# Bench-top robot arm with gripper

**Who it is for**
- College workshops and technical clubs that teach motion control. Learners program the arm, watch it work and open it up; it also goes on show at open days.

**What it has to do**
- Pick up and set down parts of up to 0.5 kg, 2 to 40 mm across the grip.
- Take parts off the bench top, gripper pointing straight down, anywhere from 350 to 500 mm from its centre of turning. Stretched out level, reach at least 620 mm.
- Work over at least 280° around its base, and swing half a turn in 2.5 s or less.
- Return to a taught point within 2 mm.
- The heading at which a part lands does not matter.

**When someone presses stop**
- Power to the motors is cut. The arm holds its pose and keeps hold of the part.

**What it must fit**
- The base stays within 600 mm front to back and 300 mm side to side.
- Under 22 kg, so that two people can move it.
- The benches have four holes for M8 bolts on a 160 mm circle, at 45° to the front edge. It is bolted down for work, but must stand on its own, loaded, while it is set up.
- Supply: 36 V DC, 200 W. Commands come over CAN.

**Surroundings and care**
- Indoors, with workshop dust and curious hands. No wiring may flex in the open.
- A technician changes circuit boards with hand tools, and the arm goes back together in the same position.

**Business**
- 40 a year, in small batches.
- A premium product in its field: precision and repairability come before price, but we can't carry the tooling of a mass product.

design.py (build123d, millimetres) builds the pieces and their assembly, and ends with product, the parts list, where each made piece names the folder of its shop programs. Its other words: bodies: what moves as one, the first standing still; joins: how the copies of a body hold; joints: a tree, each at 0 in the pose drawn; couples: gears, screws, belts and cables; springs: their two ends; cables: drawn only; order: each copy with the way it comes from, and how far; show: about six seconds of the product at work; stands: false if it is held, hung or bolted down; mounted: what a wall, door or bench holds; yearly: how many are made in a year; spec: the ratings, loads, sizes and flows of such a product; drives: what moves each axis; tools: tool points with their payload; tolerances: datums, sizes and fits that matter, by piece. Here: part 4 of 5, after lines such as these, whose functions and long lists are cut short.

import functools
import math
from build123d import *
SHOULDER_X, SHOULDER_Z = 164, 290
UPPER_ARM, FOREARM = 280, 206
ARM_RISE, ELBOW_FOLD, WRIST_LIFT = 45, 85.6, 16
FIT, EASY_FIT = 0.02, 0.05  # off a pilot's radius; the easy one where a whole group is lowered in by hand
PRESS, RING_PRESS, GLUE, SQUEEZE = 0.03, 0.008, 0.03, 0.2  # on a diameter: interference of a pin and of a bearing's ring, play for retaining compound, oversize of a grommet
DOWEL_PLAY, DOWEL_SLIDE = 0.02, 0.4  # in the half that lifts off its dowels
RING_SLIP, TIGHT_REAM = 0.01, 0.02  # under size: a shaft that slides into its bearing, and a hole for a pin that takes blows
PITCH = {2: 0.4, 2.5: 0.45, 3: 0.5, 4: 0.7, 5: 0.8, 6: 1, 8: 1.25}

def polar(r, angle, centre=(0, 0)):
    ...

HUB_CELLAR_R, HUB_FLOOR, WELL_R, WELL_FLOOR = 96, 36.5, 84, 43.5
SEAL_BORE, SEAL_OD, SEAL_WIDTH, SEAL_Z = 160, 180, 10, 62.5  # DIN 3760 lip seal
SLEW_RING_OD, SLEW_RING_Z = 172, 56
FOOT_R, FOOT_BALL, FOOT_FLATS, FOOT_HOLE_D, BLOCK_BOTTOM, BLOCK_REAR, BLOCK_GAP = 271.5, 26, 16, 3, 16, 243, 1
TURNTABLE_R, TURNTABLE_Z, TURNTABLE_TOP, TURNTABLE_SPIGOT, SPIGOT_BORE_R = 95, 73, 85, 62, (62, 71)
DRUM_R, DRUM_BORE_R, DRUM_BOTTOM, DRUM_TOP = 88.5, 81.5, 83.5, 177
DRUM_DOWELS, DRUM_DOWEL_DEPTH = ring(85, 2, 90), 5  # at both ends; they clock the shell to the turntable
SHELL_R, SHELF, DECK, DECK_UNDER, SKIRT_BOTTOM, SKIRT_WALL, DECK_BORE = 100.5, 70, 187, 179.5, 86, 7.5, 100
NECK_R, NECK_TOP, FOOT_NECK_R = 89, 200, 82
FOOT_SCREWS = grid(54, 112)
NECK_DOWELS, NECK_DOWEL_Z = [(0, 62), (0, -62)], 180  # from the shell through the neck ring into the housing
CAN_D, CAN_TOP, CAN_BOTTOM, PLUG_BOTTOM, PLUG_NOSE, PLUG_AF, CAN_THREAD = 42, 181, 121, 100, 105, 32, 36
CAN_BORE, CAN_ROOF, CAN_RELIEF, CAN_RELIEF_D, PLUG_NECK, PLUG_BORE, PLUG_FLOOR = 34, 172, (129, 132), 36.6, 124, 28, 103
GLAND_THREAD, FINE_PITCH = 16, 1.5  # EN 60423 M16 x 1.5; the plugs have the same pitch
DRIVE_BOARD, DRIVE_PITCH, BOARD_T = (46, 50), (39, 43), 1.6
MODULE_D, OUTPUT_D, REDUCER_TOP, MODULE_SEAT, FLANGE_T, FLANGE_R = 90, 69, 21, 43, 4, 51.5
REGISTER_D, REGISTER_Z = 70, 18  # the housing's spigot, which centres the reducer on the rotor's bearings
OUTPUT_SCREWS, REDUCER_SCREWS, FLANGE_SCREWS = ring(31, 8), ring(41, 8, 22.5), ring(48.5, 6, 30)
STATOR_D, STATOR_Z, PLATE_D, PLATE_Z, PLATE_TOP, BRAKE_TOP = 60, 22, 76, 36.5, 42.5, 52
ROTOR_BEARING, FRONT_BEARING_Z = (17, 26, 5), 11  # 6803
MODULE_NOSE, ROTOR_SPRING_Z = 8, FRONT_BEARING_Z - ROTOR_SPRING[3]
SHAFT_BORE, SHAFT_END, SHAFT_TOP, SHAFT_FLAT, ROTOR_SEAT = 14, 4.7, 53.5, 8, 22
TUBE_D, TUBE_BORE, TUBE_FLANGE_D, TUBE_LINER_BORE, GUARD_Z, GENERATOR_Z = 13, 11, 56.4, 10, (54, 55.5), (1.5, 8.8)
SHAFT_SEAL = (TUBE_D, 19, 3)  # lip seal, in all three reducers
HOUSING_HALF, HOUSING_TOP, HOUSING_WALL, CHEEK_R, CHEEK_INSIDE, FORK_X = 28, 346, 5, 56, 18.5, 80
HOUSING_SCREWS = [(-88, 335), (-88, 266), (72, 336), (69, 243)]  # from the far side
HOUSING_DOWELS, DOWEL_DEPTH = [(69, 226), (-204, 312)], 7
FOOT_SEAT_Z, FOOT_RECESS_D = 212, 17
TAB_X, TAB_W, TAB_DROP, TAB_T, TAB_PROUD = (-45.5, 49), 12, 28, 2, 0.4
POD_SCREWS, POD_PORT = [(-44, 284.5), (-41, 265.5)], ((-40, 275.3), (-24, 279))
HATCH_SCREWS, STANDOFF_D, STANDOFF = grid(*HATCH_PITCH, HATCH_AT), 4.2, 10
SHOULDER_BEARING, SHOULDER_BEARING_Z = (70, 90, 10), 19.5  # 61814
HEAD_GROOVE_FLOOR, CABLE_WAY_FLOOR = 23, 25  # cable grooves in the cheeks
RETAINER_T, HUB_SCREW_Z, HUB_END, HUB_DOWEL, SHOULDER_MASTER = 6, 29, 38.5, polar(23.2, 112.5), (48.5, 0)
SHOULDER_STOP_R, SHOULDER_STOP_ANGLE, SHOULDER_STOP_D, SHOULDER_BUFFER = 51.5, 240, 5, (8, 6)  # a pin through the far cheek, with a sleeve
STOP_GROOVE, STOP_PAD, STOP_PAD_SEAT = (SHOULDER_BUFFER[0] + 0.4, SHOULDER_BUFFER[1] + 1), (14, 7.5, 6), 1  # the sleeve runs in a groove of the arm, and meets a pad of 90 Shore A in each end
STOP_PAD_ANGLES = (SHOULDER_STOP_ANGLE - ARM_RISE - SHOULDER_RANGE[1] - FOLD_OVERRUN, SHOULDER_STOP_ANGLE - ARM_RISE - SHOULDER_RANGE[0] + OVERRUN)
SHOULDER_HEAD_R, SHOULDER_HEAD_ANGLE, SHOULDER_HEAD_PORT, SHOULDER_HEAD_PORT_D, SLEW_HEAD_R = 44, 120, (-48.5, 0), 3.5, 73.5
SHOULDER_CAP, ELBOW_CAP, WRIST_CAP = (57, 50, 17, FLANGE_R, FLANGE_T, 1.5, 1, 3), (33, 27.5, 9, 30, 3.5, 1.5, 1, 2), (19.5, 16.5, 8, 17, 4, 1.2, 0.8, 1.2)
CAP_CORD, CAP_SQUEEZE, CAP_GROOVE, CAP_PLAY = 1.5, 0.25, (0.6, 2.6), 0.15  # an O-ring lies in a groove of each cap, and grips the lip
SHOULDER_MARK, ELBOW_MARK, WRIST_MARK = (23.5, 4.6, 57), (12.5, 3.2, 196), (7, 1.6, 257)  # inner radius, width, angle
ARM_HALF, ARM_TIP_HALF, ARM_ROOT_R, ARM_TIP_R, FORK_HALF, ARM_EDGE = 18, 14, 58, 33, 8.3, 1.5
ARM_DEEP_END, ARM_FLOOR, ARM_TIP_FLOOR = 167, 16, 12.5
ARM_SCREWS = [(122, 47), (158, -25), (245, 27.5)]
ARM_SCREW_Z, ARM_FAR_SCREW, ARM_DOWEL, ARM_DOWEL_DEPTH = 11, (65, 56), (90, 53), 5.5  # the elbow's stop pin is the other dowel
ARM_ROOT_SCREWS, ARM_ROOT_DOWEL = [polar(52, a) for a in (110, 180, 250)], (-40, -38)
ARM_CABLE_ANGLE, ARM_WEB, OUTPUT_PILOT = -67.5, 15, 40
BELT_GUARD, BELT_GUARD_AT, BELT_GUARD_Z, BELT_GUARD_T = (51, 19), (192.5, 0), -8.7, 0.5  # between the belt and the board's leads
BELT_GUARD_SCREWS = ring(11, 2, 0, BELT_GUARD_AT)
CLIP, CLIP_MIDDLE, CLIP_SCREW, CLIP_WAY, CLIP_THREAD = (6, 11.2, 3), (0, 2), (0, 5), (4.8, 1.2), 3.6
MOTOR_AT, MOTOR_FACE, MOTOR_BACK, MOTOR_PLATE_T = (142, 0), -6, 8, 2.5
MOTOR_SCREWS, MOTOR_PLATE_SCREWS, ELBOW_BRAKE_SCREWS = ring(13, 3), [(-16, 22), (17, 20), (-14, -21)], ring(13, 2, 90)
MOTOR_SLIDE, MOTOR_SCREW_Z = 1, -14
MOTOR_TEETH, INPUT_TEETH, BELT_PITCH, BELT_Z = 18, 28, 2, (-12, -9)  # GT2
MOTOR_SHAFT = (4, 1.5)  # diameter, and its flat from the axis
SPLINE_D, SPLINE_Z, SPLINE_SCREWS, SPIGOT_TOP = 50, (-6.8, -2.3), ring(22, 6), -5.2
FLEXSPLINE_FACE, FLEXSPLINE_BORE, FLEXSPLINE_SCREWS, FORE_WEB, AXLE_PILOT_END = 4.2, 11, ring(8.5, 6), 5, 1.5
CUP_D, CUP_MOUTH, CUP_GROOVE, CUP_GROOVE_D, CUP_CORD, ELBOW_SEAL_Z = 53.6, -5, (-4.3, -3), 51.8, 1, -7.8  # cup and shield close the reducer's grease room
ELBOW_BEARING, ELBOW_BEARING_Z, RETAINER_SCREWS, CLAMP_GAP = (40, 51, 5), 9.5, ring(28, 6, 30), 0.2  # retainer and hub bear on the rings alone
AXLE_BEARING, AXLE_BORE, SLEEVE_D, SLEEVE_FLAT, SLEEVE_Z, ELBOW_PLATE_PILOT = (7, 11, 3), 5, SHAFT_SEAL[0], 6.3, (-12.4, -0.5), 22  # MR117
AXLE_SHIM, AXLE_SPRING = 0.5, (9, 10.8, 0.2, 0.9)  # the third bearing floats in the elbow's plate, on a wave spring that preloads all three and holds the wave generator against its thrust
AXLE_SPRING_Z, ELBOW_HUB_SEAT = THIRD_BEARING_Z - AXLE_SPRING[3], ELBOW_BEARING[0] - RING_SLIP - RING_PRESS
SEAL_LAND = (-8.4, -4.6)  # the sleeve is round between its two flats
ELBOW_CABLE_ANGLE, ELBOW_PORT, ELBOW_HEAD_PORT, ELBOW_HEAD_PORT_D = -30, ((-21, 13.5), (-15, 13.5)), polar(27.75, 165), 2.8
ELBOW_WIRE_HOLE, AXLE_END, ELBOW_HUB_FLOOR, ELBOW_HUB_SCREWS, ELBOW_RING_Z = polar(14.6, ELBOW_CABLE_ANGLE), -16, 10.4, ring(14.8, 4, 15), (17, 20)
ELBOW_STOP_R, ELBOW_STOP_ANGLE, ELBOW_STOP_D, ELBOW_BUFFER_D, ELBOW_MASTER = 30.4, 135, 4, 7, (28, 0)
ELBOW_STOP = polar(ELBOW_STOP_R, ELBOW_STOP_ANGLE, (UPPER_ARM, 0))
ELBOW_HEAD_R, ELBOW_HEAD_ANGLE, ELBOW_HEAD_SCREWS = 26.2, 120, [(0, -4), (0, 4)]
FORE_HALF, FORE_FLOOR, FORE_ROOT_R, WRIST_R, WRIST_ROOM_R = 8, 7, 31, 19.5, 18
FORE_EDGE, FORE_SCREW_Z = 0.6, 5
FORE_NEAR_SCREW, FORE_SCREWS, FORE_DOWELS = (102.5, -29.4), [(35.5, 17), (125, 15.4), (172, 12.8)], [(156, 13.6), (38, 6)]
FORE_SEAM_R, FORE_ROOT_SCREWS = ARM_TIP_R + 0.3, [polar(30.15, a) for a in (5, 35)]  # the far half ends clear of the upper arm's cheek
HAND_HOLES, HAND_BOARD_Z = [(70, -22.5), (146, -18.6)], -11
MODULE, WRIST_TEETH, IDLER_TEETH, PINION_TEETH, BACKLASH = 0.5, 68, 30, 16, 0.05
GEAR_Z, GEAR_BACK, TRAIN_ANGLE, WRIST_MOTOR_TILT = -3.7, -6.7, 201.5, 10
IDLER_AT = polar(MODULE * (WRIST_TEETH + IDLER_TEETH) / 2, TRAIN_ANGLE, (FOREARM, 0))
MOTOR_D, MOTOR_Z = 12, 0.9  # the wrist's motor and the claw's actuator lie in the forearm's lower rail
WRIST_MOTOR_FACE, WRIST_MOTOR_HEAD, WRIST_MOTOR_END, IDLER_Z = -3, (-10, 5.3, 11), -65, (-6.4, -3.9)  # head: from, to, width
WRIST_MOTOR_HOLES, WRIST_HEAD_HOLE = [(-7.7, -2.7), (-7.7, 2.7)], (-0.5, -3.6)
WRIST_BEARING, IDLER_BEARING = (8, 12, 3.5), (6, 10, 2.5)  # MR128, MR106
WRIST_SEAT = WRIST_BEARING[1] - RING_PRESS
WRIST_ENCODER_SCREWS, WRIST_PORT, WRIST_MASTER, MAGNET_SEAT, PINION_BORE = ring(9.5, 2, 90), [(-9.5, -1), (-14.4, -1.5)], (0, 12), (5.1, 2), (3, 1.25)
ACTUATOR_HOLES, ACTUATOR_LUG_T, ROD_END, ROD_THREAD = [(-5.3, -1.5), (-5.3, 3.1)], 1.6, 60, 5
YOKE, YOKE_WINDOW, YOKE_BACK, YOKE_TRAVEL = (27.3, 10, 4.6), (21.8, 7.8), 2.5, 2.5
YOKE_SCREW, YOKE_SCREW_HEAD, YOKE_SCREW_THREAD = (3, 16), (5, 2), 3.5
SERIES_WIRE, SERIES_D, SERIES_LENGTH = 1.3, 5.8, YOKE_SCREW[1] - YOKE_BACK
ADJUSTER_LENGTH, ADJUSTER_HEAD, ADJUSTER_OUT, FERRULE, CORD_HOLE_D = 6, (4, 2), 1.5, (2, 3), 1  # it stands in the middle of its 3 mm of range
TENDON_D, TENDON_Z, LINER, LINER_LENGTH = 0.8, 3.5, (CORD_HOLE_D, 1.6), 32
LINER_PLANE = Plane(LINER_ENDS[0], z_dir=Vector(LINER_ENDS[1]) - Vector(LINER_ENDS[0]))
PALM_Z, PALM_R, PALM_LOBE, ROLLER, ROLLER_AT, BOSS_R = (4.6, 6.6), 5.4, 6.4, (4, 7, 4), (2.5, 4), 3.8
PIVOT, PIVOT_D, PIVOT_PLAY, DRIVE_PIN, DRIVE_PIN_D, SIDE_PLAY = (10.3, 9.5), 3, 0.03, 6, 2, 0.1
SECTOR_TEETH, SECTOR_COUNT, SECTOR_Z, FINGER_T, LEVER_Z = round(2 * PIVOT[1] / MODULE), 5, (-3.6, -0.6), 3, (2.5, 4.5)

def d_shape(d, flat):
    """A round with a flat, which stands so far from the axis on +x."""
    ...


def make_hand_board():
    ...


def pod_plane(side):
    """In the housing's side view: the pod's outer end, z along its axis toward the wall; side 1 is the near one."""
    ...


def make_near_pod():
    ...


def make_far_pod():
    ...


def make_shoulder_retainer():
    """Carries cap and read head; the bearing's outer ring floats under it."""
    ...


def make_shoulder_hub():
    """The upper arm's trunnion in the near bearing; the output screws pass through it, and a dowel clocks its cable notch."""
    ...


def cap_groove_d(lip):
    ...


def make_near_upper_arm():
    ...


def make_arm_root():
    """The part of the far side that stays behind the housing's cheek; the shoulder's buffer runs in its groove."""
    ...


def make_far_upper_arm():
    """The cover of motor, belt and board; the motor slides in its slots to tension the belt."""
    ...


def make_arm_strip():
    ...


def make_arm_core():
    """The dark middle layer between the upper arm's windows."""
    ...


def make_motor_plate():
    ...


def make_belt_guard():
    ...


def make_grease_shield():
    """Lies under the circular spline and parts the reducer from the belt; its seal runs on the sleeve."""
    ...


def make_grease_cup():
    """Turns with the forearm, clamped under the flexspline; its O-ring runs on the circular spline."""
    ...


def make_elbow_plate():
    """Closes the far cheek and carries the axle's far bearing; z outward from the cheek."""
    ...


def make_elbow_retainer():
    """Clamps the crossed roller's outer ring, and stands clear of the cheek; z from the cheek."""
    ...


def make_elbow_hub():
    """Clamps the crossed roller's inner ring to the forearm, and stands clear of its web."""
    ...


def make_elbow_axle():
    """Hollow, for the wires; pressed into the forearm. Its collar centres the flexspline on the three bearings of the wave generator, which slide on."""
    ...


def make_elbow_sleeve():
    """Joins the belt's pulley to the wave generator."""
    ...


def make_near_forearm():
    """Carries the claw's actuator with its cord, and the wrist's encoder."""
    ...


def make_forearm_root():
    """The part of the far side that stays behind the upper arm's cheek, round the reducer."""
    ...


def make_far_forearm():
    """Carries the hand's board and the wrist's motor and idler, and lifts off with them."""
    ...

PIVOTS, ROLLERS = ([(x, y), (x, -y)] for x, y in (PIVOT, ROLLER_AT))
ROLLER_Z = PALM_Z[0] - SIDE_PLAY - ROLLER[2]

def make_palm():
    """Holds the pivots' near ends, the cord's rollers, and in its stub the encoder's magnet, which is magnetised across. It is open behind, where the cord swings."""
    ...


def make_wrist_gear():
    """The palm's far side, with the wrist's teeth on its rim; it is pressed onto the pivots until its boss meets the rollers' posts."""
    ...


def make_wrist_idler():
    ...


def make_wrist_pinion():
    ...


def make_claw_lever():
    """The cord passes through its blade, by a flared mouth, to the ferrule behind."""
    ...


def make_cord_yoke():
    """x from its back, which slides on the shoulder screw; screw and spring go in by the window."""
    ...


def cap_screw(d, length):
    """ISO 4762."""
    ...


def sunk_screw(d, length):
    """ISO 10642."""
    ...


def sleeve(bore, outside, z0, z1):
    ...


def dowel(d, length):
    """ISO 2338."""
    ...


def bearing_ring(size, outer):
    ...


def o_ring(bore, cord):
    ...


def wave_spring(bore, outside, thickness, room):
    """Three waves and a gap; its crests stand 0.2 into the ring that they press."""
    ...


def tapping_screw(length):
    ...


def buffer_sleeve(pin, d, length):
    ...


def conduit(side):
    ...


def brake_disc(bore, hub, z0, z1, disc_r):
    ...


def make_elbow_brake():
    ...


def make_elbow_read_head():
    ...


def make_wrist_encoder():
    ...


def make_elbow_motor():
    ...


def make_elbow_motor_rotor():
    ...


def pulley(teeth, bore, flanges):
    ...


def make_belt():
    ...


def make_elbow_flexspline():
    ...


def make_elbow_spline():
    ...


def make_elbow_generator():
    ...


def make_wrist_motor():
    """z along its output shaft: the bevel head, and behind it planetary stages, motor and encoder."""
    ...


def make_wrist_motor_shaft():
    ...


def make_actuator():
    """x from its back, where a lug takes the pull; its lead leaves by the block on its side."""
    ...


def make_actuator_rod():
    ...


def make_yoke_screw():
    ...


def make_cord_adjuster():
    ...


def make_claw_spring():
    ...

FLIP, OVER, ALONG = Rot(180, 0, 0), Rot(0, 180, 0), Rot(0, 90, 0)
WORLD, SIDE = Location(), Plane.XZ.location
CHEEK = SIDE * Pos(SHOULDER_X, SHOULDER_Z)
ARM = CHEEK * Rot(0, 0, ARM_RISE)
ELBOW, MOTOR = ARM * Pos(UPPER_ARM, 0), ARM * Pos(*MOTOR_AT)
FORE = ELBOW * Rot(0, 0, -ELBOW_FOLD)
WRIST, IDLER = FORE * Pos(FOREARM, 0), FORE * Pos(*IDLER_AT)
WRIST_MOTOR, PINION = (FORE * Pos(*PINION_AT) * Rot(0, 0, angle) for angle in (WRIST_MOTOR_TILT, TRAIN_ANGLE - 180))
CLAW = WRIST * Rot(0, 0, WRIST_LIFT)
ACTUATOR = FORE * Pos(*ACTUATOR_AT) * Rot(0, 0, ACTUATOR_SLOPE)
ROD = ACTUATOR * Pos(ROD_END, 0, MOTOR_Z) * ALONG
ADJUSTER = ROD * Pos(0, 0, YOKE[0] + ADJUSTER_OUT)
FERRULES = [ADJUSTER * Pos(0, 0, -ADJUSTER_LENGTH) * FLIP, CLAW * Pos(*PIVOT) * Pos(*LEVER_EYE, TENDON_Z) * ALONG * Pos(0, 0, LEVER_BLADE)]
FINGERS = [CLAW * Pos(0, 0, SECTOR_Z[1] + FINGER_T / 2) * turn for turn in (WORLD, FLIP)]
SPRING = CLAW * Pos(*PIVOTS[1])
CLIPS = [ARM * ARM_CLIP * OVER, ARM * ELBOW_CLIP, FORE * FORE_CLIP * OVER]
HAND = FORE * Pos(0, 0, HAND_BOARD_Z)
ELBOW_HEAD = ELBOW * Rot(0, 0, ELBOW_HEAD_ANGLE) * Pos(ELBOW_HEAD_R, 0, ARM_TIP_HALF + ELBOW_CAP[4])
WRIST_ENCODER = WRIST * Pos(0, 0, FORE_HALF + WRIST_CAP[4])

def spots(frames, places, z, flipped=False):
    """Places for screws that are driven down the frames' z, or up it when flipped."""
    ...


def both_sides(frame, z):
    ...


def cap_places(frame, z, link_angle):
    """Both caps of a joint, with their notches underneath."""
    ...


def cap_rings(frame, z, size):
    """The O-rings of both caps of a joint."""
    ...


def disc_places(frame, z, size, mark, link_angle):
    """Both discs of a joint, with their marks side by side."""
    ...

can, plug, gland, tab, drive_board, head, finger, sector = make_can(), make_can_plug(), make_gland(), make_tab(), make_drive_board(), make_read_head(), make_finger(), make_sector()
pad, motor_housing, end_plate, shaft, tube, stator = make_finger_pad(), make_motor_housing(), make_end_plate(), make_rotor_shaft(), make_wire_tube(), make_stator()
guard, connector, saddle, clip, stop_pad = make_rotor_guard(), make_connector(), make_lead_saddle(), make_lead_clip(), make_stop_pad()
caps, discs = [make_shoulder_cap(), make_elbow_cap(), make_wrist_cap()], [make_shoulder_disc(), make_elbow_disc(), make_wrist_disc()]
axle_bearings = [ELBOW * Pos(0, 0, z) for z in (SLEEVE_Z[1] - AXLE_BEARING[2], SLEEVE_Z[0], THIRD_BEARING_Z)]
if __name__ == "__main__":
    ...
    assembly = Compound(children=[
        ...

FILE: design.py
        *[p * sunk_screw(2.5, 5) for p in spots(SIDE, HATCH_SCREWS, -HOUSING_HALF, True)],  # Hatch screw
        *[p * dowel(4, 12) for p in spots(SIDE, HOUSING_DOWELS, -DOWEL_DEPTH)],  # Housing dowel
        *[p * cap_screw(4, 30) for p in spots(SIDE, HOUSING_SCREWS, -20, True)],  # Housing screw
        *[p * cap_screw(6, 35) for p in spots(WORLD, FOOT_SCREWS, FOOT_SEAT_Z)],  # Foot screw
        SIDE * pod_plane(1).location * make_near_pod(),  # Near pod-1
        SIDE * pod_plane(-1).location * make_far_pod(),  # Far pod-1
        *[p * tapping_screw(13) for side in (1, -1) for p in spots(SIDE, POD_SCREWS, side * (HOUSING_HALF - HOUSING_WALL), side > 0)],  # Pod screw
        WORLD * conduit(1),  # Near conduit-1
        WORLD * conduit(-1),  # Far conduit-1
        *[Pos(x, 0, HOUSING_TOP + TAB_PROUD) * Rot(0, 0, turn) * FLIP * tab for turn in (0, 180) for x in TAB_X],  # Tab
        CHEEK * Pos(*polar(SHOULDER_STOP_R, SHOULDER_STOP_ANGLE), 0.5 - HOUSING_HALF) * dowel(SHOULDER_STOP_D, 16),  # Shoulder stop pin-1
        CHEEK * Pos(*polar(SHOULDER_STOP_R, SHOULDER_STOP_ANGLE), -ARM_HALF) * buffer_sleeve(SHOULDER_STOP_D, *SHOULDER_BUFFER),  # Shoulder buffer-1
        CHEEK * Pos(0, 0, SHOULDER_BEARING_Z) * bearing_ring(SHOULDER_BEARING, False),  # Shoulder bearing inner ring-1
        CHEEK * Pos(0, 0, SHOULDER_BEARING_Z) * bearing_ring(SHOULDER_BEARING, True),  # Shoulder bearing outer ring-1
        CHEEK * Pos(0, 0, HOUSING_HALF) * make_shoulder_retainer(),  # Shoulder retainer-1
        *[p * cap_screw(3, 12) for p in spots(CHEEK, FLANGE_SCREWS, HOUSING_HALF + RETAINER_T)],  # Retainer screw
        CHEEK * Pos(*SHOULDER_HEAD_PORT) * sleeve(2.4, 3.5 + SQUEEZE, HEAD_GROOVE_FLOOR, HOUSING_HALF + RETAINER_T),  # Shoulder grommet-1
        *cap_rings(CHEEK, HOUSING_HALF, SHOULDER_CAP),  # Shoulder O-ring
        *[p * caps[0] for p in cap_places(CHEEK, HOUSING_HALF, 0)],  # Shoulder cap
        *[p * discs[0] for p in disc_places(CHEEK, HOUSING_HALF, SHOULDER_CAP, SHOULDER_MARK, 0)],  # Shoulder disc

        ARM * make_shoulder_hub(),  # Shoulder hub-1
        ARM * Pos(*HUB_DOWEL, ARM_WEB + 0.5) * dowel(3, 6),  # Hub dowel-1
        *[p * cap_screw(3, 20) for p in spots(ARM, OUTPUT_SCREWS, HUB_SCREW_Z)],  # Shoulder output screw
        ARM * sleeve(SHOULDER_BEARING[0] + RING_PRESS + GLUE, 76, HUB_END - 4, HUB_END),  # Shoulder encoder ring-1
        ARM * make_near_upper_arm(),  # Near upper arm-1
        ARM * make_far_upper_arm(),  # Far upper arm-1
        ARM * make_arm_root(),  # Arm root-1
        *[ARM * Pos(0, 0, STOP_GROOVE[1] - ARM_HALF - STOP_PAD[2] / 2) * Rot(0, 0, a) * p * stop_pad for a, p in zip(STOP_PAD_ANGLES, (FLIP, WORLD))],  # Stop pad
        ARM * make_arm_strip(),  # Arm strip-1
        ARM * make_arm_core(),  # Arm core-1
        *[p * clip for p in CLIPS],  # Lead clip
        *[p * cap_screw(2, 6) for p in spots(CLIPS, [CLIP_SCREW], CLIP[2])],  # Clip screw
        *[p * dowel(3, 10) for p in spots(ARM, [ARM_DOWEL, ARM_ROOT_DOWEL], -ARM_DOWEL_DEPTH)],  # Arm dowel
        ARM * Pos(*ELBOW_STOP, -13) * dowel(ELBOW_STOP_D, 26),  # Elbow stop pin-1
        ARM * Pos(*ELBOW_STOP, -FORE_HALF) * buffer_sleeve(ELBOW_STOP_D, ELBOW_BUFFER_D, 2 * FORE_HALF),  # Elbow buffer-1
        *[p * cap_screw(2.5, 16) for p in spots(ARM, ARM_SCREWS + ARM_ROOT_SCREWS, ARM_SCREW_Z) + spots(ARM, [ARM_FAR_SCREW], -ARM_SCREW_Z, True)],  # Arm screw
        MOTOR * Pos(0, 0, MOTOR_FACE - MOTOR_PLATE_T) * make_motor_plate(),  # Motor plate-1
        *[p * cap_screw(2.5, 8) for p in spots(MOTOR, MOTOR_PLATE_SCREWS, MOTOR_SCREW_Z, True)],  # Motor plate screw
        MOTOR * make_elbow_motor(),  # Elbow motor-1
        MOTOR * make_elbow_motor_rotor(),  # Elbow motor rotor-1
        *[p * sunk_screw(2, 6) for p in spots(MOTOR, MOTOR_SCREWS, MOTOR_FACE - MOTOR_PLATE_T, True)],  # Elbow motor screw
        MOTOR * make_elbow_brake(),  # Elbow brake-1
        MOTOR * brake_disc(MOTOR_SHAFT, 4, MOTOR_BACK, MOTOR_BACK + 7.5, 9.5),  # Elbow brake disc-1
        *[p * cap_screw(2, 8) for p in spots(MOTOR, ELBOW_BRAKE_SCREWS, MOTOR_BACK + 4)],  # Elbow brake screw
        MOTOR * pulley(MOTOR_TEETH, d_shape(*MOTOR_SHAFT), True),  # Motor pulley-1
        ELBOW * pulley(INPUT_TEETH, d_shape(SLEEVE_D, SLEEVE_FLAT), False),  # Elbow pulley-1
        ARM * make_belt(),  # Belt-1
        ARM * Pos(0, 0, BELT_GUARD_Z) * make_belt_guard(),  # Belt guard-1
        *[p * cap_screw(2, 3) for p in spots(ARM, BELT_GUARD_SCREWS, BELT_GUARD_Z + BELT_GUARD_T)],  # Belt guard screw
        ELBOW * make_elbow_sleeve(),  # Elbow sleeve-1
        ELBOW * make_elbow_generator(),  # Elbow wave generator-1
        ELBOW * make_elbow_spline(),  # Elbow circular spline-1
        FORE * make_elbow_flexspline(),  # Elbow flexspline-1
        ELBOW * make_grease_shield(),  # Grease shield-1
        FORE * make_grease_cup(),  # Grease cup-1
        FORE * Pos(0, 0, sum(CUP_GROOVE) / 2) * o_ring(SPLINE_D, CUP_CORD),  # Cup O-ring-1
        FORE * sleeve(AXLE_BEARING[0], 8.4, SLEEVE_Z[0] - AXLE_SHIM, SLEEVE_Z[0]),  # Axle shim-1
        ELBOW * Pos(0, 0, AXLE_SPRING_Z) * wave_spring(*AXLE_SPRING),  # Axle wave spring-1
        *[p * bearing_ring(AXLE_BEARING, False) for p in axle_bearings],  # Axle bearing inner ring
        *[p * bearing_ring(AXLE_BEARING, True) for p in axle_bearings],  # Axle bearing outer ring
        ELBOW * FLIP * Pos(0, 0, ARM_TIP_HALF) * make_elbow_plate(),  # Elbow plate-1
        *[p * cap_screw(3, 14) for p in spots(ELBOW * FLIP, SPLINE_SCREWS, ARM_TIP_HALF + 2)],  # Spline screw
        ELBOW * Pos(0, 0, ELBOW_BEARING_Z) * bearing_ring(ELBOW_BEARING, False),  # Elbow bearing inner ring-1
        ELBOW * Pos(0, 0, ELBOW_BEARING_Z) * bearing_ring(ELBOW_BEARING, True),  # Elbow bearing outer ring-1
        ELBOW * Pos(0, 0, ARM_TIP_HALF) * make_elbow_retainer(),  # Elbow retainer-1
        *[p * cap_screw(2, 8) for p in spots(ELBOW, RETAINER_SCREWS, ARM_TIP_HALF + ELBOW_CAP[4])],  # Elbow retainer screw
        ELBOW * Pos(*ELBOW_HEAD_PORT) * sleeve(2.2, ELBOW_HEAD_PORT_D + SQUEEZE, ARM_TIP_FLOOR, ARM_TIP_HALF + ELBOW_CAP[4]),  # Elbow grommet-1
        ELBOW_HEAD * make_elbow_read_head(),  # Elbow encoder read head-1
        *[p * sunk_screw(2, 5) for p in spots(ELBOW_HEAD, ELBOW_HEAD_SCREWS, 2.5)],  # Elbow head screw
        *cap_rings(ELBOW, ARM_TIP_HALF, ELBOW_CAP),  # Elbow O-ring
        *[p * caps[1] for p in cap_places(ELBOW, ARM_TIP_HALF, ARM_RISE)],  # Elbow cap
        *[p * discs[1] for p in disc_places(ELBOW, ARM_TIP_HALF, ELBOW_CAP, ELBOW_MARK, ARM_RISE)],  # Elbow disc

        FORE * make_elbow_hub(),  # Elbow hub-1
        *[p * cap_screw(2, 5) for p in spots(FORE, ELBOW_HUB_SCREWS, ELBOW_HUB_FLOOR)],  # Elbow hub screw
        *[p * cap_screw(3, 8) for p in spots(FORE, FLEXSPLINE_SCREWS, FORE_HALF)],  # Flexspline screw
        FORE * sleeve(ELBOW_BEARING[0], 46, *ELBOW_RING_Z),  # Elbow encoder ring-1
        FORE * make_elbow_axle(),  # Elbow axle-1
        FORE * sleeve(4, AXLE_BORE + SQUEEZE, AXLE_END, ELBOW_HUB_FLOOR),  # Axle liner-1
        FORE * make_near_forearm(),  # Near forearm-1
        FORE * make_far_forearm(),  # Far forearm-1
        FORE * make_forearm_root(),  # Forearm root-1
        *[p * dowel(2, 8) for p in spots(FORE, FORE_DOWELS, -3.5)],  # Forearm dowel
        *[p * cap_screw(2, 10) for p in spots(FORE, [FORE_NEAR_SCREW], FORE_SCREW_Z) + spots(FORE, FORE_SCREWS + FORE_ROOT_SCREWS, -FORE_SCREW_Z, True)],  # Forearm screw
        HAND * make_hand_board(),  # Hand board-1
        *[p * cap_screw(2, 4) for p in spots(HAND, HAND_HOLES, BOARD_T)],  # Hand board screw
        WRIST_MOTOR * make_wrist_motor(),  # Wrist gearmotor-1
        PINION * make_wrist_motor_shaft(),  # Wrist gearmotor shaft-1
        *[p * sunk_screw(2, 8) for p in spots(WRIST_MOTOR, WRIST_MOTOR_HOLES, -FORE_HALF, True)],  # Wrist motor screw
        WRIST_MOTOR * Pos(*WRIST_HEAD_HOLE, FORE_HALF) * sunk_screw(2, 4),  # Wrist head screw-1
        ACTUATOR * make_actuator(),  # Claw actuator-1
        ACTUATOR * make_actuator_rod(),  # Claw actuator rod-1
        *[p * cap_screw(2, 6) for p in spots(ACTUATOR, ACTUATOR_HOLES, -ACTUATOR_LUG_T, True)],  # Actuator screw
        ROD * make_yoke_screw(),  # Yoke screw-1
        ROD * Pos(0, 0, YOKE_BACK) * sleeve(SERIES_D - 2 * SERIES_WIRE, SERIES_D, 0, SERIES_LENGTH),  # Series spring-1
        ACTUATOR * Pos(ROD_END, 0, MOTOR_Z) * Rot(90, 0, 0) * make_cord_yoke(),  # Cord yoke-1
        ADJUSTER * make_cord_adjuster(),  # Cord adjuster-1
        *[p * sleeve(TENDON_D, FERRULE[0], 0, FERRULE[1]) for p in FERRULES],  # Cord ferrule
        ACTUATOR * LINER_PLANE.location * sleeve(*LINER, 0, LINER_LENGTH),  # Cord liner-1
        PINION * make_wrist_pinion(),  # Wrist pinion-1
        IDLER * Rot(0, 0, TRAIN_ANGLE + 180 / IDLER_TEETH) * make_wrist_idler(),  # Wrist idler-1
        IDLER * Pos(0, 0, IDLER_Z[0]) * bearing_ring(IDLER_BEARING, False),  # Idler bearing inner ring-1
        IDLER * Pos(0, 0, IDLER_Z[0]) * bearing_ring(IDLER_BEARING, True),  # Idler bearing outer ring-1
        *[p * bearing_ring(WRIST_BEARING, False) for p in both_sides(WRIST, FORE_FLOOR)],  # Wrist bearing inner ring
        *[p * bearing_ring(WRIST_BEARING, True) for p in both_sides(WRIST, FORE_FLOOR)],  # Wrist bearing outer ring
        WRIST_ENCODER * make_wrist_encoder(),  # Wrist encoder-1

        *[p * sunk_screw(2, 5) for p in spots(WRIST_ENCODER, WRIST_ENCODER_SCREWS, 1.6)],  # Wrist encoder screw
        *cap_rings(WRIST, FORE_HALF, WRIST_CAP),  # Wrist O-ring
        *[p * caps[2] for p in cap_places(WRIST, FORE_HALF, ARM_RISE - ELBOW_FOLD)],  # Wrist cap
        *[p * discs[2] for p in disc_places(WRIST, FORE_HALF, WRIST_CAP, WRIST_MARK, ARM_RISE - ELBOW_FOLD)],  # Wrist disc

        CLAW * make_palm(),  # Palm-1
        CLAW * make_wrist_gear(),  # Wrist gear-1
        CLAW * Pos(0, 0, FORE_FLOOR + WRIST_BEARING[2] - MAGNET_SEAT[1]) * sleeve(0, 5, 0, 2),  # Wrist magnet-1
        *[p * sleeve(*ROLLER[:2], 0, ROLLER[2]) for p in spots(CLAW, ROLLERS, ROLLER_Z)],  # Cord roller
        *[p * dowel(PIVOT_D, 12) for p in spots(CLAW, PIVOTS, PALM_Z[1] - 12)],  # Pivot pin
        *[CLAW * Pos(*p) * Rot(0, 0, turn) * sector for p, turn in zip(PIVOTS, (0, 180))],  # Claw sector
        *[p * finger for p in FINGERS],  # Finger
        *[p * pad for p in FINGERS],  # Finger pad
        CLAW * Pos(*PIVOT) * make_claw_lever(),  # Claw lever-1
        CLAW * Pos(PIVOT[0], PIVOT[1] - DRIVE_PIN, LEVER_Z[1] - 8) * dowel(DRIVE_PIN_D, 8),  # Lever pin-1
        CLAW * Pos(PIVOT[0], DRIVE_PIN - PIVOT[1], SECTOR_Z[0]) * dowel(DRIVE_PIN_D, 6),  # Drive pin-1
        SPRING * make_claw_spring(),  # Claw spring-1
    ])


# ================================================================ the product
def copies(name, first=1, last=None):
    return [f"{name}-{k}" for k in range(first, (last or first) + 1)]


def one(*names):
    return [f"{name}-1" for name in names]


def made(name, material, finish):
    return {"folder": name.lower().replace(" ", "_"), "material": material, "finish": finish}


def bought(name, finish, grams, material="steel", threads=()):
    return {"bought": name, "finish": finish, "material": material, "grams": grams, **({"threads": list(threads)} if threads else {})}


def threads(places, d, z0, z1, male=False, pitch=None):
    return [{"male": male, "d": d, "pitch": pitch or PITCH[d], "from": [x, y, z0], "to": [x, y, z1]} for x, y in places]


def point(frame, x=0, y=0, z=0):
    return [round(v, 3) for v in (frame * Pos(x, y, z)).position]


def heading(frame, x, y, z):
    return [round(v, 4) for v in ((frame * Pos(x, y, z)).position - frame.position).normalized()]


AXIS = [(0, 0)]
AL, AL_HARD, AL_SHEET, AL_CAST = "aluminium 6061-T6", "aluminium 7075-T6", "aluminium 5052-H32", "aluminium A356"
GREY, CHARCOAL, SLATE, BLACK, BLACKENED = "#8b8f99 paint", "#3c4047 paint", "#474b52 paint", "#1e2226 plastic", "blackened steel"

MADE = {
    "Hub": (AL, SLATE), "Ballast": ("mild steel S235", BLACKENED), "Hub panel": (AL_SHEET, SLATE), "Leg collar": ("ASA", "#474b52 plastic"), "Leg": (AL, SLATE), "Foot block": (AL, SLATE),
    "Turntable": (AL, SLATE), "Drum": (AL, CHARCOAL), "Turret shell": (AL_CAST, CHARCOAL), "Neck ring": (AL, SLATE), "Junction can": (AL, "#22262b paint"), "Can plug": (AL, "#2c3036 paint"),
    "Motor housing": (AL, "aluminium"), "End plate": (AL, "aluminium"), "Rotor shaft": ("steel C45", BLACKENED), "Wire tube": (AL, "aluminium"), "Rotor guard": (AL_SHEET, "aluminium"),
    "Near housing": (AL_CAST, GREY), "Far housing": (AL_CAST, GREY), "Hatch": (AL_SHEET, GREY), "Near pod": ("ASA", "#9da3ab plastic"), "Far pod": ("ASA", "#9da3ab plastic"), "Tab": ("PETG", "#33373d plastic"),
    "Shoulder retainer": (AL, "aluminium"), "Shoulder hub": (AL, "aluminium"), "Shoulder cap": ("ABS", "#2a2e34 plastic"), "Elbow cap": ("ABS", "#2a2e34 plastic"), "Wrist cap": ("ABS", "#2a2e34 plastic"),
    "Shoulder disc": (AL_SHEET, GREY), "Elbow disc": (AL_SHEET, GREY), "Wrist disc": (AL_SHEET, GREY),
    "Near upper arm": (AL, GREY), "Far upper arm": (AL, GREY), "Arm root": (AL, GREY), "Arm strip": ("PETG", "#33373d plastic"), "Arm core": ("PETG", "#33373d plastic"),
    "Motor plate": ("steel DC01", "zinc steel"), "Elbow plate": (AL, "aluminium"), "Elbow retainer": (AL, "aluminium"), "Elbow hub": (AL, "aluminium"), "Elbow axle": ("steel C45", BLACKENED), "Elbow sleeve": ("steel C45", BLACKENED),
    "Grease shield": (AL, "aluminium"), "Grease cup": (AL, "aluminium"), "Belt guard": (AL_SHEET, "aluminium"),
    "Near forearm": (AL_HARD, GREY), "Far forearm": (AL_HARD, GREY), "Forearm root": (AL_HARD, GREY), "Palm": (AL_HARD, "aluminium"), "Wrist gear": ("phosphor bronze", "bronze"),
    "Wrist idler": ("alloy steel 42CrMo4", BLACKENED), "Wrist pinion": ("alloy steel 42CrMo4", BLACKENED), "Claw sector": ("alloy steel 42CrMo4", BLACKENED), "Claw lever": ("stainless steel 304", "steel"),
    "Finger": (AL_HARD, "#1b1e22 paint"), "Finger pad": ("rubber", "black rubber"), "Main board": ("FR4", "green plastic"), "Drive board": ("FR4", "green plastic"), "Hand board": ("FR4", "green plastic"),
    "Switch angle": (AL, "aluminium"), "Lead saddle": ("ASA", "#474b52 plastic"), "Lead clip": ("PETG", "#33373d plastic"), "Groove cover": ("steel DC01", "zinc steel"), "Cord yoke": (AL_HARD, "aluminium"), "Stop pad": ("rubber NBR", "black rubber"),
}

STANDARD = {
    "ISO4762 M2x3": ["Belt guard screw"], "ISO4762 M2x4": ["Hand board screw"], "ISO4762 M2x5": ["Elbow hub screw"], "ISO4762 M2x6": ["Resistor screw", "Actuator screw", "Clip screw"],
    "ISO4762 M2x8": ["Read head screw", "Elbow brake screw", "Elbow retainer screw"], "ISO4762 M2x10": ["Forearm screw", "Bolt switch screw"],
    "ISO4762 M2.5x4": ["Elbow board screw"], "ISO4762 M2.5x6": ["Stack screw", "Drive board screw", "Cover screw"], "ISO4762 M2.5x8": ["Motor plate screw"], "ISO4762 M2.5x16": ["Arm screw"],
    "ISO4762 M3x6": ["Main board screw"], "ISO4762 M3x8": ["Flexspline screw", "Switch angle screw"], "ISO4762 M3x12": ["End plate screw", "Flange screw", "Slew output screw", "Retainer screw"],
    "ISO4762 M3x14": ["Spline screw"], "ISO4762 M3x20": ["Reducer screw", "Shoulder output screw", "Board saddle screw"], "ISO4762 M3x25": ["Hub saddle screw"], "ISO4032 M3": ["Saddle nut"],
    "ISO4762 M4x16": ["Drum screw"], "ISO4762 M4x30": ["Housing screw"], "ISO4762 M5x16": ["Block screw"], "ISO4762 M6x16": ["Leg screw"], "ISO4762 M6x35": ["Foot screw"],
    "ISO10642 M2x4": ["Wrist head screw"], "ISO10642 M2x5": ["Elbow head screw", "Wrist encoder screw"], "ISO10642 M2x6": ["Elbow motor screw"], "ISO10642 M2x8": ["Wrist motor screw"],
    "ISO10642 M2.5x5": ["Hatch screw"], "ISO7380 M2.5x16": ["Brake screw"], "ISO10642 M4x20": ["Shell screw"], "ISO10642 M5x20": ["Ballast screw"],
    "TAPPING 2.9x9.5": ["Saddle foot screw"], "TAPPING 2.9x13": ["Pod screw"],
    "ISO2338 2x6": ["Drive pin"], "ISO2338 2x8": ["Forearm dowel", "Lever pin"], "ISO2338 3x6": ["Hub dowel"], "ISO2338 3x10": ["Arm dowel", "Drum dowel"], "ISO2338 3x12": ["Pivot pin"], "ISO2338 4x10": ["Block dowel"],
    "ISO2338 4x12": ["Housing dowel"], "ISO2338 4x26": ["Elbow stop pin"], "ISO2338 5x16": ["Shoulder stop pin"], "ISO2338 5x26": ["Neck dowel"], "ISO2338 10x40": ["Stop pin"], "ISO2338 12x20": ["Stop post"],
    "MAGNET 5x2": ["Wrist magnet"], "STANDOFF M2.5x10": ["Hatch standoff"],
    "ORING 103x1.5": ["Shoulder O-ring"], "ORING 60x1.5": ["Elbow O-ring"], "ORING 50x1": ["Cup O-ring"], "ORING 34x1.5": ["Wrist O-ring"],
}

REDUCER = "strain wave reducer size 20, 100:1, flat hollow unit with sealed crossed roller bearing; 8 x M3 on 62, 8 x 3.4 on 82, 70 H6 register, 17 mm D-bore with a 19 mm seal seat"
ELBOW_REDUCER = "strain wave reducer size 14, 100:1, flat component set; 6 x M3 on 44, flexspline boss 11 H6 and tapped 6 x M3 on 17, 13 mm D-bore"
FRAMELESS = "frameless brushless motor 60 x 14, 36 V 60 W, 0.32 N m"
BRAKE, ELBOW_BRAKE = "spring-applied brake 36 V 4 W, 0.2 N m, hollow", "spring-applied brake 36 V 3 W, 0.06 N m"
MOTOR_ENCODER = "incremental magnetic ring encoder, 17 mm bore"
ELBOW_MOTOR = "flat brushless servo motor 42 x 14, 36 V 30 W, 0.055 N m, with encoder"
WRIST_GEARMOTOR = "coreless DC servo motor 12 mm, 24 V 4 W, 4.2 mN m, with planetary gearbox and bevel head 67:1, 0.2 N m, self-locking by a backstop, encoder and suppression capacitor"
CLAW_ACTUATOR = "linear servo actuator 12 x 56, 24 V 4 W, self-locking lead screw, 10 mm stroke, 120 N, 160 N stalled, 13 mm/s free, with encoder and suppression capacitor"


def bearing(name, kind, grams):
    return {f"{name} bearing inner ring": bought(kind, "steel", 0.4 * grams), f"{name} bearing outer ring": bought(kind, "steel", 0.6 * grams)}


UNITS = {
    "Ball foot": bought("ball foot 26 mm with spanner flats, rubber on steel, M8 stud", "#3a3e44 rubber", 25, "steel", threads(AXIS, 8, BLOCK_BOTTOM, BLOCK_BOTTOM + 15, True)),
    **{f"{joint} buffer": bought(f"polyurethane sleeve 90 Shore A, {size}", "black rubber", grams, "polyurethane rubber") for joint, size, grams in (
        ("Slew", "12 x 20 x 10", 2.5), ("Shoulder", "5 x 8 x 6", 0.2), ("Elbow", "4 x 7 x 16", 0.5))},
    "Anchor pad": bought("thick washer DIN 7349 M8, 8.4 x 21 x 4", BLACKENED, 9.1),
    "Lip seal": bought("rotary shaft seal 160 x 180 x 10, NBR", "black rubber", 40, "rubber NBR"), "Shaft seal": bought("springless shaft seal 13 x 19 x 3, NBR", "black rubber", 1, "rubber NBR"),
    "Bolt switch": bought("sealed microswitch 20 x 10 x 6.4 with short roller lever and moulded lead, closes when pressed", BLACK, 4, "PBT"),
    "Inlet socket": bought("keyed panel socket M16 x 1.5, 2 x 16 A and 7 signal poles", "nickel", 22, "brass", threads(AXIS, 16, 0, -14, True, 1.5)),
    "Gland": bought("domed cable gland M16 x 1.5 for 10 mm", BLACK, 8, "PA6", threads(AXIS, 16, 0, -14, True, 1.5)),
    **{f"{side} conduit": bought("flexible cable conduit 10 x 7", "#23272c rubber", 7, "rubber") for side in ("Near", "Far")},
    "Port grommet": bought("sleeve grommet 16 x 12, 33 long", "black rubber", 3.5, "rubber"), "Arm connector": bought("keyed in-line plug and socket, 12 mm, 5 poles of 5 A", BLACK, 7, "PA6"),
    "Axle shim": bought("shim ring 7 x 8.4 x 0.5", "steel", 0.07), "Cord liner": bought("PEEK tube 1.6 x 1, 32 long", "#c8b48a plastic", 0.1, "PEEK"),
    "Tube liner": bought("polyamide tube 11 x 10, 55.5 long", "#e8e4d8 plastic", 1, "PA6"), "Cover pad": bought("self-adhesive silicone pad 10 x 4.8 x 3.2, pressed to 2.6", "black rubber", 0.2, "silicone"),
    "Rotor wave spring": {**bought("wave spring for a 26 mm bearing, 25.6 x 23 x 0.4, 3.5 free, 40 N at 2", "steel", 0.3, "spring steel"), "flexible": True},
    "Axle wave spring": {**bought("wave spring for an 11 mm bearing, 10.8 x 9 x 0.2, 1.4 free, 20 N at 0.9", "steel", 0.04, "spring steel"), "flexible": True},
    "Series spring": bought("compression spring, wire 1.3, outer 5.8, free length 15.2, 6.25 active coils, ends closed and ground, shot-peened and preset, 51 N/mm", "steel", 1, "music wire"),
    "Yoke screw": bought("slotted shoulder screw 3 x 16, M2 x 3.5", "steel", 1.3, "steel", threads(AXIS, 2, 0, -YOKE_SCREW_THREAD, True)),
    "Cord adjuster": bought("hollow adjusting screw M2.5 x 6, 4 across flats, 1 mm bore", "steel", 0.4, "steel", threads(AXIS, 2.5, 0, -ADJUSTER_LENGTH, True)),
    "Cord ferrule": bought("stainless crimp ferrule 2 x 3, closed over a knot in the cord", "steel", 0.04, "stainless steel"),
    "Cord roller": bought("sintered bronze bush 4 x 7 x 4", "bronze", 0.7, "bronze"),
    "Claw spring": bought("torsion spring, wire 0.5, coil 4.5, 2.9 turns, bent ends, 0.26 N mm a degree, wound 40 degrees as fitted", "steel", 0.1, "music wire"),
    **{name: bought(f"silicone sleeve {size}", "black rubber", 0.1, "silicone") for name, size in (
        ("Shoulder grommet", "3.7 x 2.4, 11 long"), ("Elbow grommet", "3 x 2.2, 5 long"), ("Axle liner", "5.2 x 4, 26.4 long"))},
    "Main spacer": bought("hex spacer M3 x 35, male and female", "brass", 7, "brass", threads(AXIS, 3, 0, -6, True) + threads(AXIS, 3, 35, 28)),
    "Stack spacer": bought("hex spacer M2.5 x 20, female", "brass", 2, "brass", threads(AXIS, 2.5, 0, 7) + threads(AXIS, 2.5, 20, 13)),
    "Braking resistor": bought("aluminium-housed resistor 33 ohm 15 W", "#c9a227 paint", 7, "aluminium"),
    "Stator": bought(FRAMELESS, "copper", 150), "Rotor": bought(FRAMELESS, "steel", 50),
    "Brake": bought(BRAKE, BLACKENED, 105), "Brake disc": bought(BRAKE, "steel", 20),
    "Motor encoder": bought(MOTOR_ENCODER, "green plastic", 6, "FR4"), "Motor encoder ring": bought(MOTOR_ENCODER, BLACKENED, 4),
    "Circular spline": bought(REDUCER, "steel", 180, "steel", threads(OUTPUT_SCREWS, 3, 0, 8)), "Flexspline": bought(REDUCER, "steel", 319), "Wave generator": bought(REDUCER, "steel", 60),
    "Encoder read head": bought("absolute encoder read head, SPI", BLACK, 4, "PBT"), "Elbow encoder read head": bought("miniature absolute encoder read head, SPI", BLACK, 1, "PBT"),
    "Slew encoder ring": bought("magnetic encoder ring 172 x 160 x 6", "aluminium", 60, "aluminium"), "Shoulder encoder ring": bought("magnetic encoder ring 76 x 70 x 4", BLACKENED, 18),
    "Elbow encoder ring": bought("magnetic encoder ring 46 x 40 x 3", BLACKENED, 8), "Wrist encoder": bought("on-axis absolute magnetic encoder module", "green plastic", 1, "FR4"),
    "Elbow motor": bought(ELBOW_MOTOR, BLACKENED, 60, "steel", threads(MOTOR_SCREWS, 2, MOTOR_FACE, MOTOR_FACE + 5) + threads(ELBOW_BRAKE_SCREWS, 2, MOTOR_BACK, MOTOR_BACK - 5)),
    "Elbow motor rotor": bought(ELBOW_MOTOR, "steel", 25), "Elbow brake": bought(ELBOW_BRAKE, "zinc steel", 32), "Elbow brake disc": bought(ELBOW_BRAKE, "steel", 4),
    "Motor pulley": bought("GT2 pulley, 18 teeth, flanged, 4 mm D-bore", "aluminium", 1, "aluminium"), "Elbow pulley": bought("GT2 pulley, 28 teeth, 13 mm D-bore", "aluminium", 1, "aluminium"),
    "Belt": bought("toothed belt GT2, 2 mm pitch, 322 x 3", "black rubber", 2, "rubber"),
    "Elbow circular spline": bought(ELBOW_REDUCER, "steel", 30, "steel", threads(SPLINE_SCREWS, 3, *SPLINE_Z)), "Elbow wave generator": bought(ELBOW_REDUCER, "steel", 20),
    "Elbow flexspline": bought(ELBOW_REDUCER, "steel", 12, "steel", threads(FLEXSPLINE_SCREWS, 3, FLEXSPLINE_FACE, FLEXSPLINE_FACE - 3)),
    "Wrist gearmotor": bought(WRIST_GEARMOTOR, "zinc steel", 38, "steel", threads(WRIST_MOTOR_HOLES, 2, WRIST_MOTOR_FACE, WRIST_MOTOR_FACE + 4) + threads([WRIST_HEAD_HOLE], 2, FORE_FLOOR, FORE_FLOOR - 3.5)),
    "Wrist gearmotor shaft": bought(WRIST_GEARMOTOR, "steel", 1.2), "Claw actuator": bought(CLAW_ACTUATOR, "zinc steel", 24),
    "Claw actuator rod": bought(CLAW_ACTUATOR, "steel", 2, "steel", [{"male": False, "d": 2, "pitch": PITCH[2], "from": [ROD_END, 0, MOTOR_Z], "to": [ROD_END - ROD_THREAD, 0, MOTOR_Z]}]),
    **bearing("Rotor", "ball bearing 61803-2RS, 17 x 26 x 5", 8),
    **bearing("Shoulder", "ball bearing 61814-2RS, 70 x 90 x 10", 140), **bearing("Elbow", "crossed roller bearing 40 x 51 x 5 (CRBT405A)", 26),
    **bearing("Axle", "ball bearing MR117-2RS, 7 x 11 x 3", 0.8), **bearing("Wrist", "ball bearing MR128-2RS, 8 x 12 x 3.5", 1), **bearing("Idler", "ball bearing MR106, 6 x 10 x 2.5", 0.6),
}

PIECES = {**{name: made(name, *how) for name, how in MADE.items()}, **{name: {"bought": size} for size, names in STANDARD.items() for name in names}, **UNITS}
PIECES["Junction can"]["threads"] = threads(AXIS, CAN_THREAD, CAN_BOTTOM, CAN_RELIEF[0], pitch=FINE_PITCH) + threads(AXIS, GLAND_THREAD, CAN_TOP, CAN_ROOF, pitch=FINE_PITCH)
PIECES["Can plug"]["threads"] = threads(AXIS, CAN_THREAD, CAN_RELIEF[0], PLUG_NECK, True, FINE_PITCH)


def held(*seats, datums=(), faces=()):
    """Round seats that are held close: diameter, size, a point on the axis, and where it matters the zone of their position. Faces: a point, and how far it may lie off the first datum."""
    features = [{"at": list(at), "d": d, "size": size, **({"position": zone[0]} if zone else {})} for d, size, at, *zone in seats]
    return {"general": "ISO 2768-mK", **({"datums": [list(at) for at in datums]} if datums else {}), "features": features + [{"at": list(at), "place": off} for at, off in faces]}


def on_axis(z):
    return (0, 0, z)


def pin_holes(places, d, z, *zone):
    return [(d, "H7", (x, y, z), *zone) for x, y in places]


def lip_limits(size, z, way=1, centre=(0, 0)):
    """Of the lip that stands on the face at z."""
    return [(2 * size[3], "js9", (*centre, way * (z + sum(CAP_GROOVE) / 2)))]


def cap_limits(size):
    return held((cap_groove_d(size[3]), "JS10", on_axis(sum(CAP_GROOVE) / 2)), (2 * (size[3] + CAP_PLAY), "JS10", on_axis(CAP_GROOVE[1] + 1)))


def housing_limits(side, dowel_d, *more):
    """The shoulder's seat is bored in one set-up with the joint face and the dowel beside it."""
    dowel_at = (*HOUSING_DOWELS[0], 3 * side)
    return held((MODULE_D, "H7", (SHOULDER_X, SHOULDER_Z, side * (HOUSING_HALF - 4)), IN_LINE), (dowel_d, "H7", dowel_at, IN_LINE), *more, datums=[(-88, 300, 0), dowel_at])


# Each seat of the shoulder is bored in the same set-up as the dowel that lines it up with its fellow in the other half. The elbow's seats are bored in line within 0.01, in one clamping
# of the pinned halves, which then stay a pair; their zones only place that line. What centres a reducer lies in a zone of TRUE about its bearings' axis, and the lengths that load a wave spring are held to STACK
RING_SEAT, IN_LINE, TRUE, STACK = [-0.008, 0.008], 0.035, 0.025, 0.05
AXLE_SEAT, TRUNNION = AXLE_BEARING[1] - RING_PRESS, WRIST_BEARING[0] - RING_SLIP
TOLERANCES = {
    "Hub": held((OUTPUT_D, "H7", on_axis(WELL_FLOOR - 1)), (SEAL_OD, "H8", on_axis(SEAL_Z + 5)), (SLEW_RING_OD + 2 * FIT, "H8", on_axis(SLEW_RING_Z + 3))),
    "Turntable": held((MODULE_D, "H7", on_axis(TURNTABLE_TOP - 4)), (2 * (DRUM_BORE_R - FIT), "h8", on_axis(DRUM_BOTTOM + 0.5)), (SEAL_BORE, "h11", on_axis(SEAL_Z + 5)),
                      *pin_holes(DRUM_DOWELS, 3 + DOWEL_PLAY, DRUM_BOTTOM - 3)),
    "Drum": held((2 * DRUM_BORE_R, "H8", on_axis(DRUM_BOTTOM + 1)), (2 * (DRUM_R - FIT), "h8", on_axis(DRUM_TOP - 1)), *pin_holes(DRUM_DOWELS, 3, DRUM_BOTTOM + 2), *pin_holes(DRUM_DOWELS, 3, DRUM_TOP - 2)),
    "Turret shell": held((DECK_BORE, "H8", on_axis(DECK - 2)), (2 * DRUM_R, "H8", on_axis(DRUM_TOP - 1)), *pin_holes(DRUM_DOWELS, 3 + DOWEL_PLAY, DRUM_TOP + 3), *pin_holes(NECK_DOWELS, 5, DECK - 3)),
    "Neck ring": held((DECK_BORE - 2 * EASY_FIT, "h9", on_axis(DECK - 1))),
    "Motor housing": held((ROTOR_BEARING[1], "H6", on_axis(FRONT_BEARING_Z + 2)), (REGISTER_D - RING_SLIP, "js6", on_axis(REGISTER_Z + 1.5), TRUE), (PLATE_D, "H6", on_axis(PLATE_Z + 3), TRUE),
                          (STATOR_D + 2 * FIT, "H7", on_axis(STATOR_Z + 4), IN_LINE), (MODULE_D - 2 * EASY_FIT, "h7", on_axis(MODULE_SEAT - 4)), *lip_limits(SHOULDER_CAP, MODULE_SEAT),
                          datums=[(0, 34, PLATE_Z), (0, ROTOR_BEARING[1] / 2, FRONT_BEARING_Z + 2)], faces=[((0, 12.4, ROTOR_SPRING_Z), STACK)]),
    "End plate": held((PLATE_D - RING_SLIP, "js6", on_axis(PLATE_Z + 3)), (ROTOR_BEARING[1] - RING_PRESS, RING_SEAT, on_axis(PLATE_Z + 2), TRUE),
                      datums=[(0, 34, PLATE_Z), (0, (PLATE_D - RING_SLIP) / 2, PLATE_Z + 3)], faces=[((0, 12.4, PLATE_Z + ROTOR_BEARING[2]), STACK)]),
    "Rotor shaft": held((ROTOR_BEARING[0] + RING_PRESS, "js6", on_axis(FRONT_BEARING_Z + 2)), (ROTOR_BEARING[0] + RING_PRESS, "js6", on_axis(PLATE_Z + 2)), (ROTOR_SEAT - 2 * FIT, "h7", on_axis(STATOR_Z + 7)),
                        datums=[(0, 9.2, PLATE_Z)], faces=[((0, 9.2, FRONT_BEARING_Z + ROTOR_BEARING[2]), STACK)]),
    "Wire tube": held((TUBE_D, "h9", on_axis(3)), (TUBE_BORE, "H11", on_axis(20)), (TUBE_FLANGE_D, "h9", on_axis(0.6))),
    "Near housing": housing_limits(1, 4 + DOWEL_PLAY, (5 + DOWEL_PLAY, "H7", (0, NECK_TOP + 3, NECK_DOWELS[0][1]))),
    "Far housing": housing_limits(-1, 4),
    "Shoulder retainer": held((MODULE_D + 2 * FIT, "H8", on_axis(1)), *lip_limits(SHOULDER_CAP, 0)),
    "Shoulder hub": held((SHOULDER_BEARING[0] + RING_PRESS, "js6", on_axis(SHOULDER_BEARING_Z + 5)), (OUTPUT_PILOT - 2 * FIT, "h7", on_axis(ARM_HALF - 1)),
                         (SHOULDER_BEARING[0] + RING_PRESS, "js7", on_axis(HUB_END - 2))),
    "Shoulder cap": cap_limits(SHOULDER_CAP), "Elbow cap": cap_limits(ELBOW_CAP), "Wrist cap": cap_limits(WRIST_CAP),
    "Near upper arm": held((OUTPUT_D, "H7", on_axis(ARM_WEB - 0.5)), (OUTPUT_PILOT, "H7", on_axis(ARM_HALF - 1.5)), (ELBOW_BEARING[1], "JS6", (UPPER_ARM, 0, ELBOW_BEARING_Z + 2), IN_LINE),
                           (ELBOW_STOP_D, "H7", (*ELBOW_STOP, FORK_HALF + 3), IN_LINE), datums=[(235, -15, 0), (*ELBOW_STOP, FORK_HALF + 3)], faces=[((UPPER_ARM, 24.6, ELBOW_BEARING_Z), STACK)]),
    "Far upper arm": held((SPLINE_D, "JS6", (UPPER_ARM, 0, SPLINE_Z[0]), TRUE), (ELBOW_PLATE_PILOT, "H6", (UPPER_ARM, 0, 1 - ARM_TIP_HALF), TRUE),
                          (ELBOW_STOP_D - TIGHT_REAM, "H7", (*ELBOW_STOP, -FORK_HALF - 3), TRUE), datums=[(235, 27, 0), (*ELBOW_STOP, -FORK_HALF - 3)], faces=[((UPPER_ARM, -27, -ARM_TIP_HALF), STACK)]),
    "Elbow plate": held((AXLE_BEARING[1], "H6", on_axis(0.5)), (ELBOW_PLATE_PILOT - RING_SLIP, "js6", on_axis(-0.4)), *lip_limits(ELBOW_CAP, 0),
                        datums=[(0, 27, 0)], faces=[((0, 5, -AXLE_SPRING_Z - ARM_TIP_HALF), STACK)]),
    "Elbow retainer": held((ELBOW_BEARING[1] + 0.2, "H10", on_axis(0.35)), *lip_limits(ELBOW_CAP, 0)),
    "Elbow hub": held((ELBOW_BEARING[0] - RING_SLIP, "js6", on_axis(ELBOW_BEARING_Z + 2)), (ELBOW_BEARING[0] - RING_SLIP - 2 * FIT, "h7", on_axis(sum(ELBOW_RING_Z) / 2))),
    "Elbow axle": held((AXLE_BEARING[0] - RING_SLIP, "js6", on_axis(-8)), (FLEXSPLINE_BORE - RING_SLIP, "js6", on_axis(FLEXSPLINE_FACE - 1), TRUE), (AXLE_BEARING[0] + PRESS, "js7", on_axis(FORE_HALF - 1.5), TRUE),
                       datums=[(0, 4.5, FORE_WEB), (0, (AXLE_BEARING[0] - RING_SLIP) / 2, -8)], faces=[((0, 3.8, SLEEVE_Z[1]), STACK)]),
    "Elbow sleeve": held((AXLE_SEAT, "JS6", on_axis(SLEEVE_Z[0] + 1.5)), (AXLE_SEAT, "JS6", on_axis(SLEEVE_Z[1] - 1.5)), (SLEEVE_D - GLUE, "js7", on_axis(sum(SEAL_LAND) / 2)),
                         datums=[(0, 5.2, SLEEVE_Z[1] - AXLE_BEARING[2])], faces=[((0, 5.2, SLEEVE_Z[0] + AXLE_BEARING[2]), STACK)]),
    "Grease shield": held((SHAFT_SEAL[1], "H8", on_axis(ELBOW_SEAL_Z + 1.5)), (SPLINE_D - 2 * FIT, "h8", on_axis(SPLINE_Z[0] - 0.5))),
    "Grease cup": held((CUP_GROOVE_D, "JS9", on_axis(sum(CUP_GROOVE) / 2)), (FLEXSPLINE_BORE, "H8", on_axis(FORE_WEB - 0.4))),
    "Near forearm": held((WRIST_SEAT, "JS6", (FOREARM, 0, FORE_FLOOR + 2)), (ELBOW_HUB_SEAT, "H6", on_axis(FORE_HALF + 1)), (AXLE_BEARING[0], "H7", on_axis(FORE_HALF - 1.5), 0.03),
                         *lip_limits(WRIST_CAP, FORE_HALF, 1, (FOREARM, 0)), datums=[(0, 21, ELBOW_BEARING_Z), (0, ELBOW_HUB_SEAT / 2, FORE_HALF + 1)], faces=[((0, 20, FORE_WEB), STACK)]),
    "Far forearm": held((WRIST_SEAT, "JS6", (FOREARM, 0, -FORE_FLOOR - 2)), (IDLER_BEARING[0] - GLUE, "js8", (*IDLER_AT, sum(IDLER_Z) / 2)), *lip_limits(WRIST_CAP, FORE_HALF, -1, (FOREARM, 0))),
    "Palm": held((TRUNNION, "js6", on_axis(FORE_FLOOR + 1)), *[(ROLLER[0] - 2 * FIT, "h9", (x, y, TENDON_Z)) for x, y in ROLLERS]),
    "Wrist gear": held((TRUNNION, "js6", on_axis(-FORE_FLOOR - 2))),
    "Wrist idler": held((IDLER_BEARING[1] + GLUE, "JS7", on_axis(sum(IDLER_Z) / 2))),
    # At assembly the reamer passes once more through the pin holes of each pair; palm and wrist gear lie in a jig that holds their trunnions in line
    "together": [["Palm", "Wrist gear"], ["Near upper arm", "Far upper arm"], ["Turntable", "Drum"], ["Drum", "Turret shell"]],
}


def each(name, module, count=1):
    """The copies in drive module 1 (slew) or 2 (shoulder)."""
    return copies(name, (module - 1) * count + 1, module * count)


def rings(name, number=1):
    return [f"{name} bearing inner ring-{number}", f"{name} bearing outer ring-{number}"]


def module_case(k):
    counts = {"Motor housing": 1, "Stator": 1, "Rotor bearing outer ring": 2, "Rotor wave spring": 1, "End plate": 1, "End plate screw": 4, "Brake": 1, "Motor encoder": 1, "Rotor guard": 1, "Brake screw": 3,
              "Flexspline": 1, "Reducer screw": 8, "Flange screw": 6, "Encoder read head": 1, "Read head screw": 2}
    return [copy for name, count in counts.items() for copy in each(name, k, count)]


def module_rotor(k):
    return [f"{name}-{k}" for name in ("Rotor", "Rotor shaft", "Brake disc", "Motor encoder ring", "Wave generator", "Shaft seal")] + each("Rotor bearing inner ring", k, 2)


def all_of(**counts):
    return [copy for name, count in counts.items() for copy in copies(name.replace("O_ring", "O-ring").replace("_", " "), 1, count)]


BODIES = {
    "base": one("Hub"),
    "turret": module_case(1) + module_case(2) + copies("Drive board", 1, 2) + copies("Drive board screw", 1, 8) + copies("Lead saddle", 3, 4)
    + one("Turntable", "Stop pin", "Drum", "Braking resistor", "Main board", "Turret shell", "Neck ring", "Near housing", "Far housing", "Near pod", "Far pod", "Shoulder stop pin", "Shoulder buffer",
          "Shoulder bearing outer ring", "Shoulder retainer", "Shoulder grommet", "Hatch", "Near conduit", "Far conduit", "Groove cover", "Cover pad")
    + all_of(Drum_screw=8, Resistor_screw=2, Main_spacer=4, Main_board_screw=4, Stack_spacer=4, Stack_screw=4, Shell_screw=8, Junction_can=2, Can_plug=2, Port_grommet=2, Arm_connector=2, Gland=2, Neck_dowel=2,
             Housing_dowel=2, Housing_screw=4, Hatch_standoff=4, Hatch_screw=4, Foot_screw=4, Pod_screw=4, Tab=4, Retainer_screw=6, Shoulder_O_ring=2, Shoulder_cap=2, Shoulder_disc=2,
             Drum_dowel=4, Board_saddle_screw=2, Saddle_nut=2, Saddle_foot_screw=2, Cover_screw=2),
    "slew rotor": module_rotor(1),
    "shoulder rotor": module_rotor(2),
    "upper arm": ["Circular spline-2", "Wire tube-2", "Tube liner-2", "Drive board-3", "Axle wave spring-1", "Axle bearing outer ring-3", "Shaft seal-3"]
    + one("Shoulder bearing inner ring", "Shoulder hub", "Hub dowel", "Shoulder encoder ring", "Near upper arm", "Far upper arm", "Arm root", "Arm strip", "Arm core", "Motor plate", "Elbow motor", "Elbow brake",
          "Belt", "Belt guard", "Grease shield", "Elbow circular spline", "Elbow plate", "Elbow bearing outer ring", "Elbow retainer", "Elbow grommet", "Elbow encoder read head", "Elbow stop pin", "Elbow buffer")
    + all_of(Shoulder_output_screw=8, Arm_dowel=2, Arm_screw=7, Motor_plate_screw=3, Elbow_motor_screw=3, Elbow_brake_screw=2, Elbow_board_screw=4, Belt_guard_screw=2, Spline_screw=6,
             Elbow_retainer_screw=6, Elbow_head_screw=2, Elbow_O_ring=2, Elbow_cap=2, Elbow_disc=2, Lead_clip=2, Clip_screw=2, Stop_pad=2),
    "elbow rotor": one("Elbow motor rotor", "Elbow brake disc", "Motor pulley"),
    "elbow input": one("Elbow pulley", "Elbow sleeve", "Elbow wave generator") + copies("Axle bearing outer ring", 1, 2),
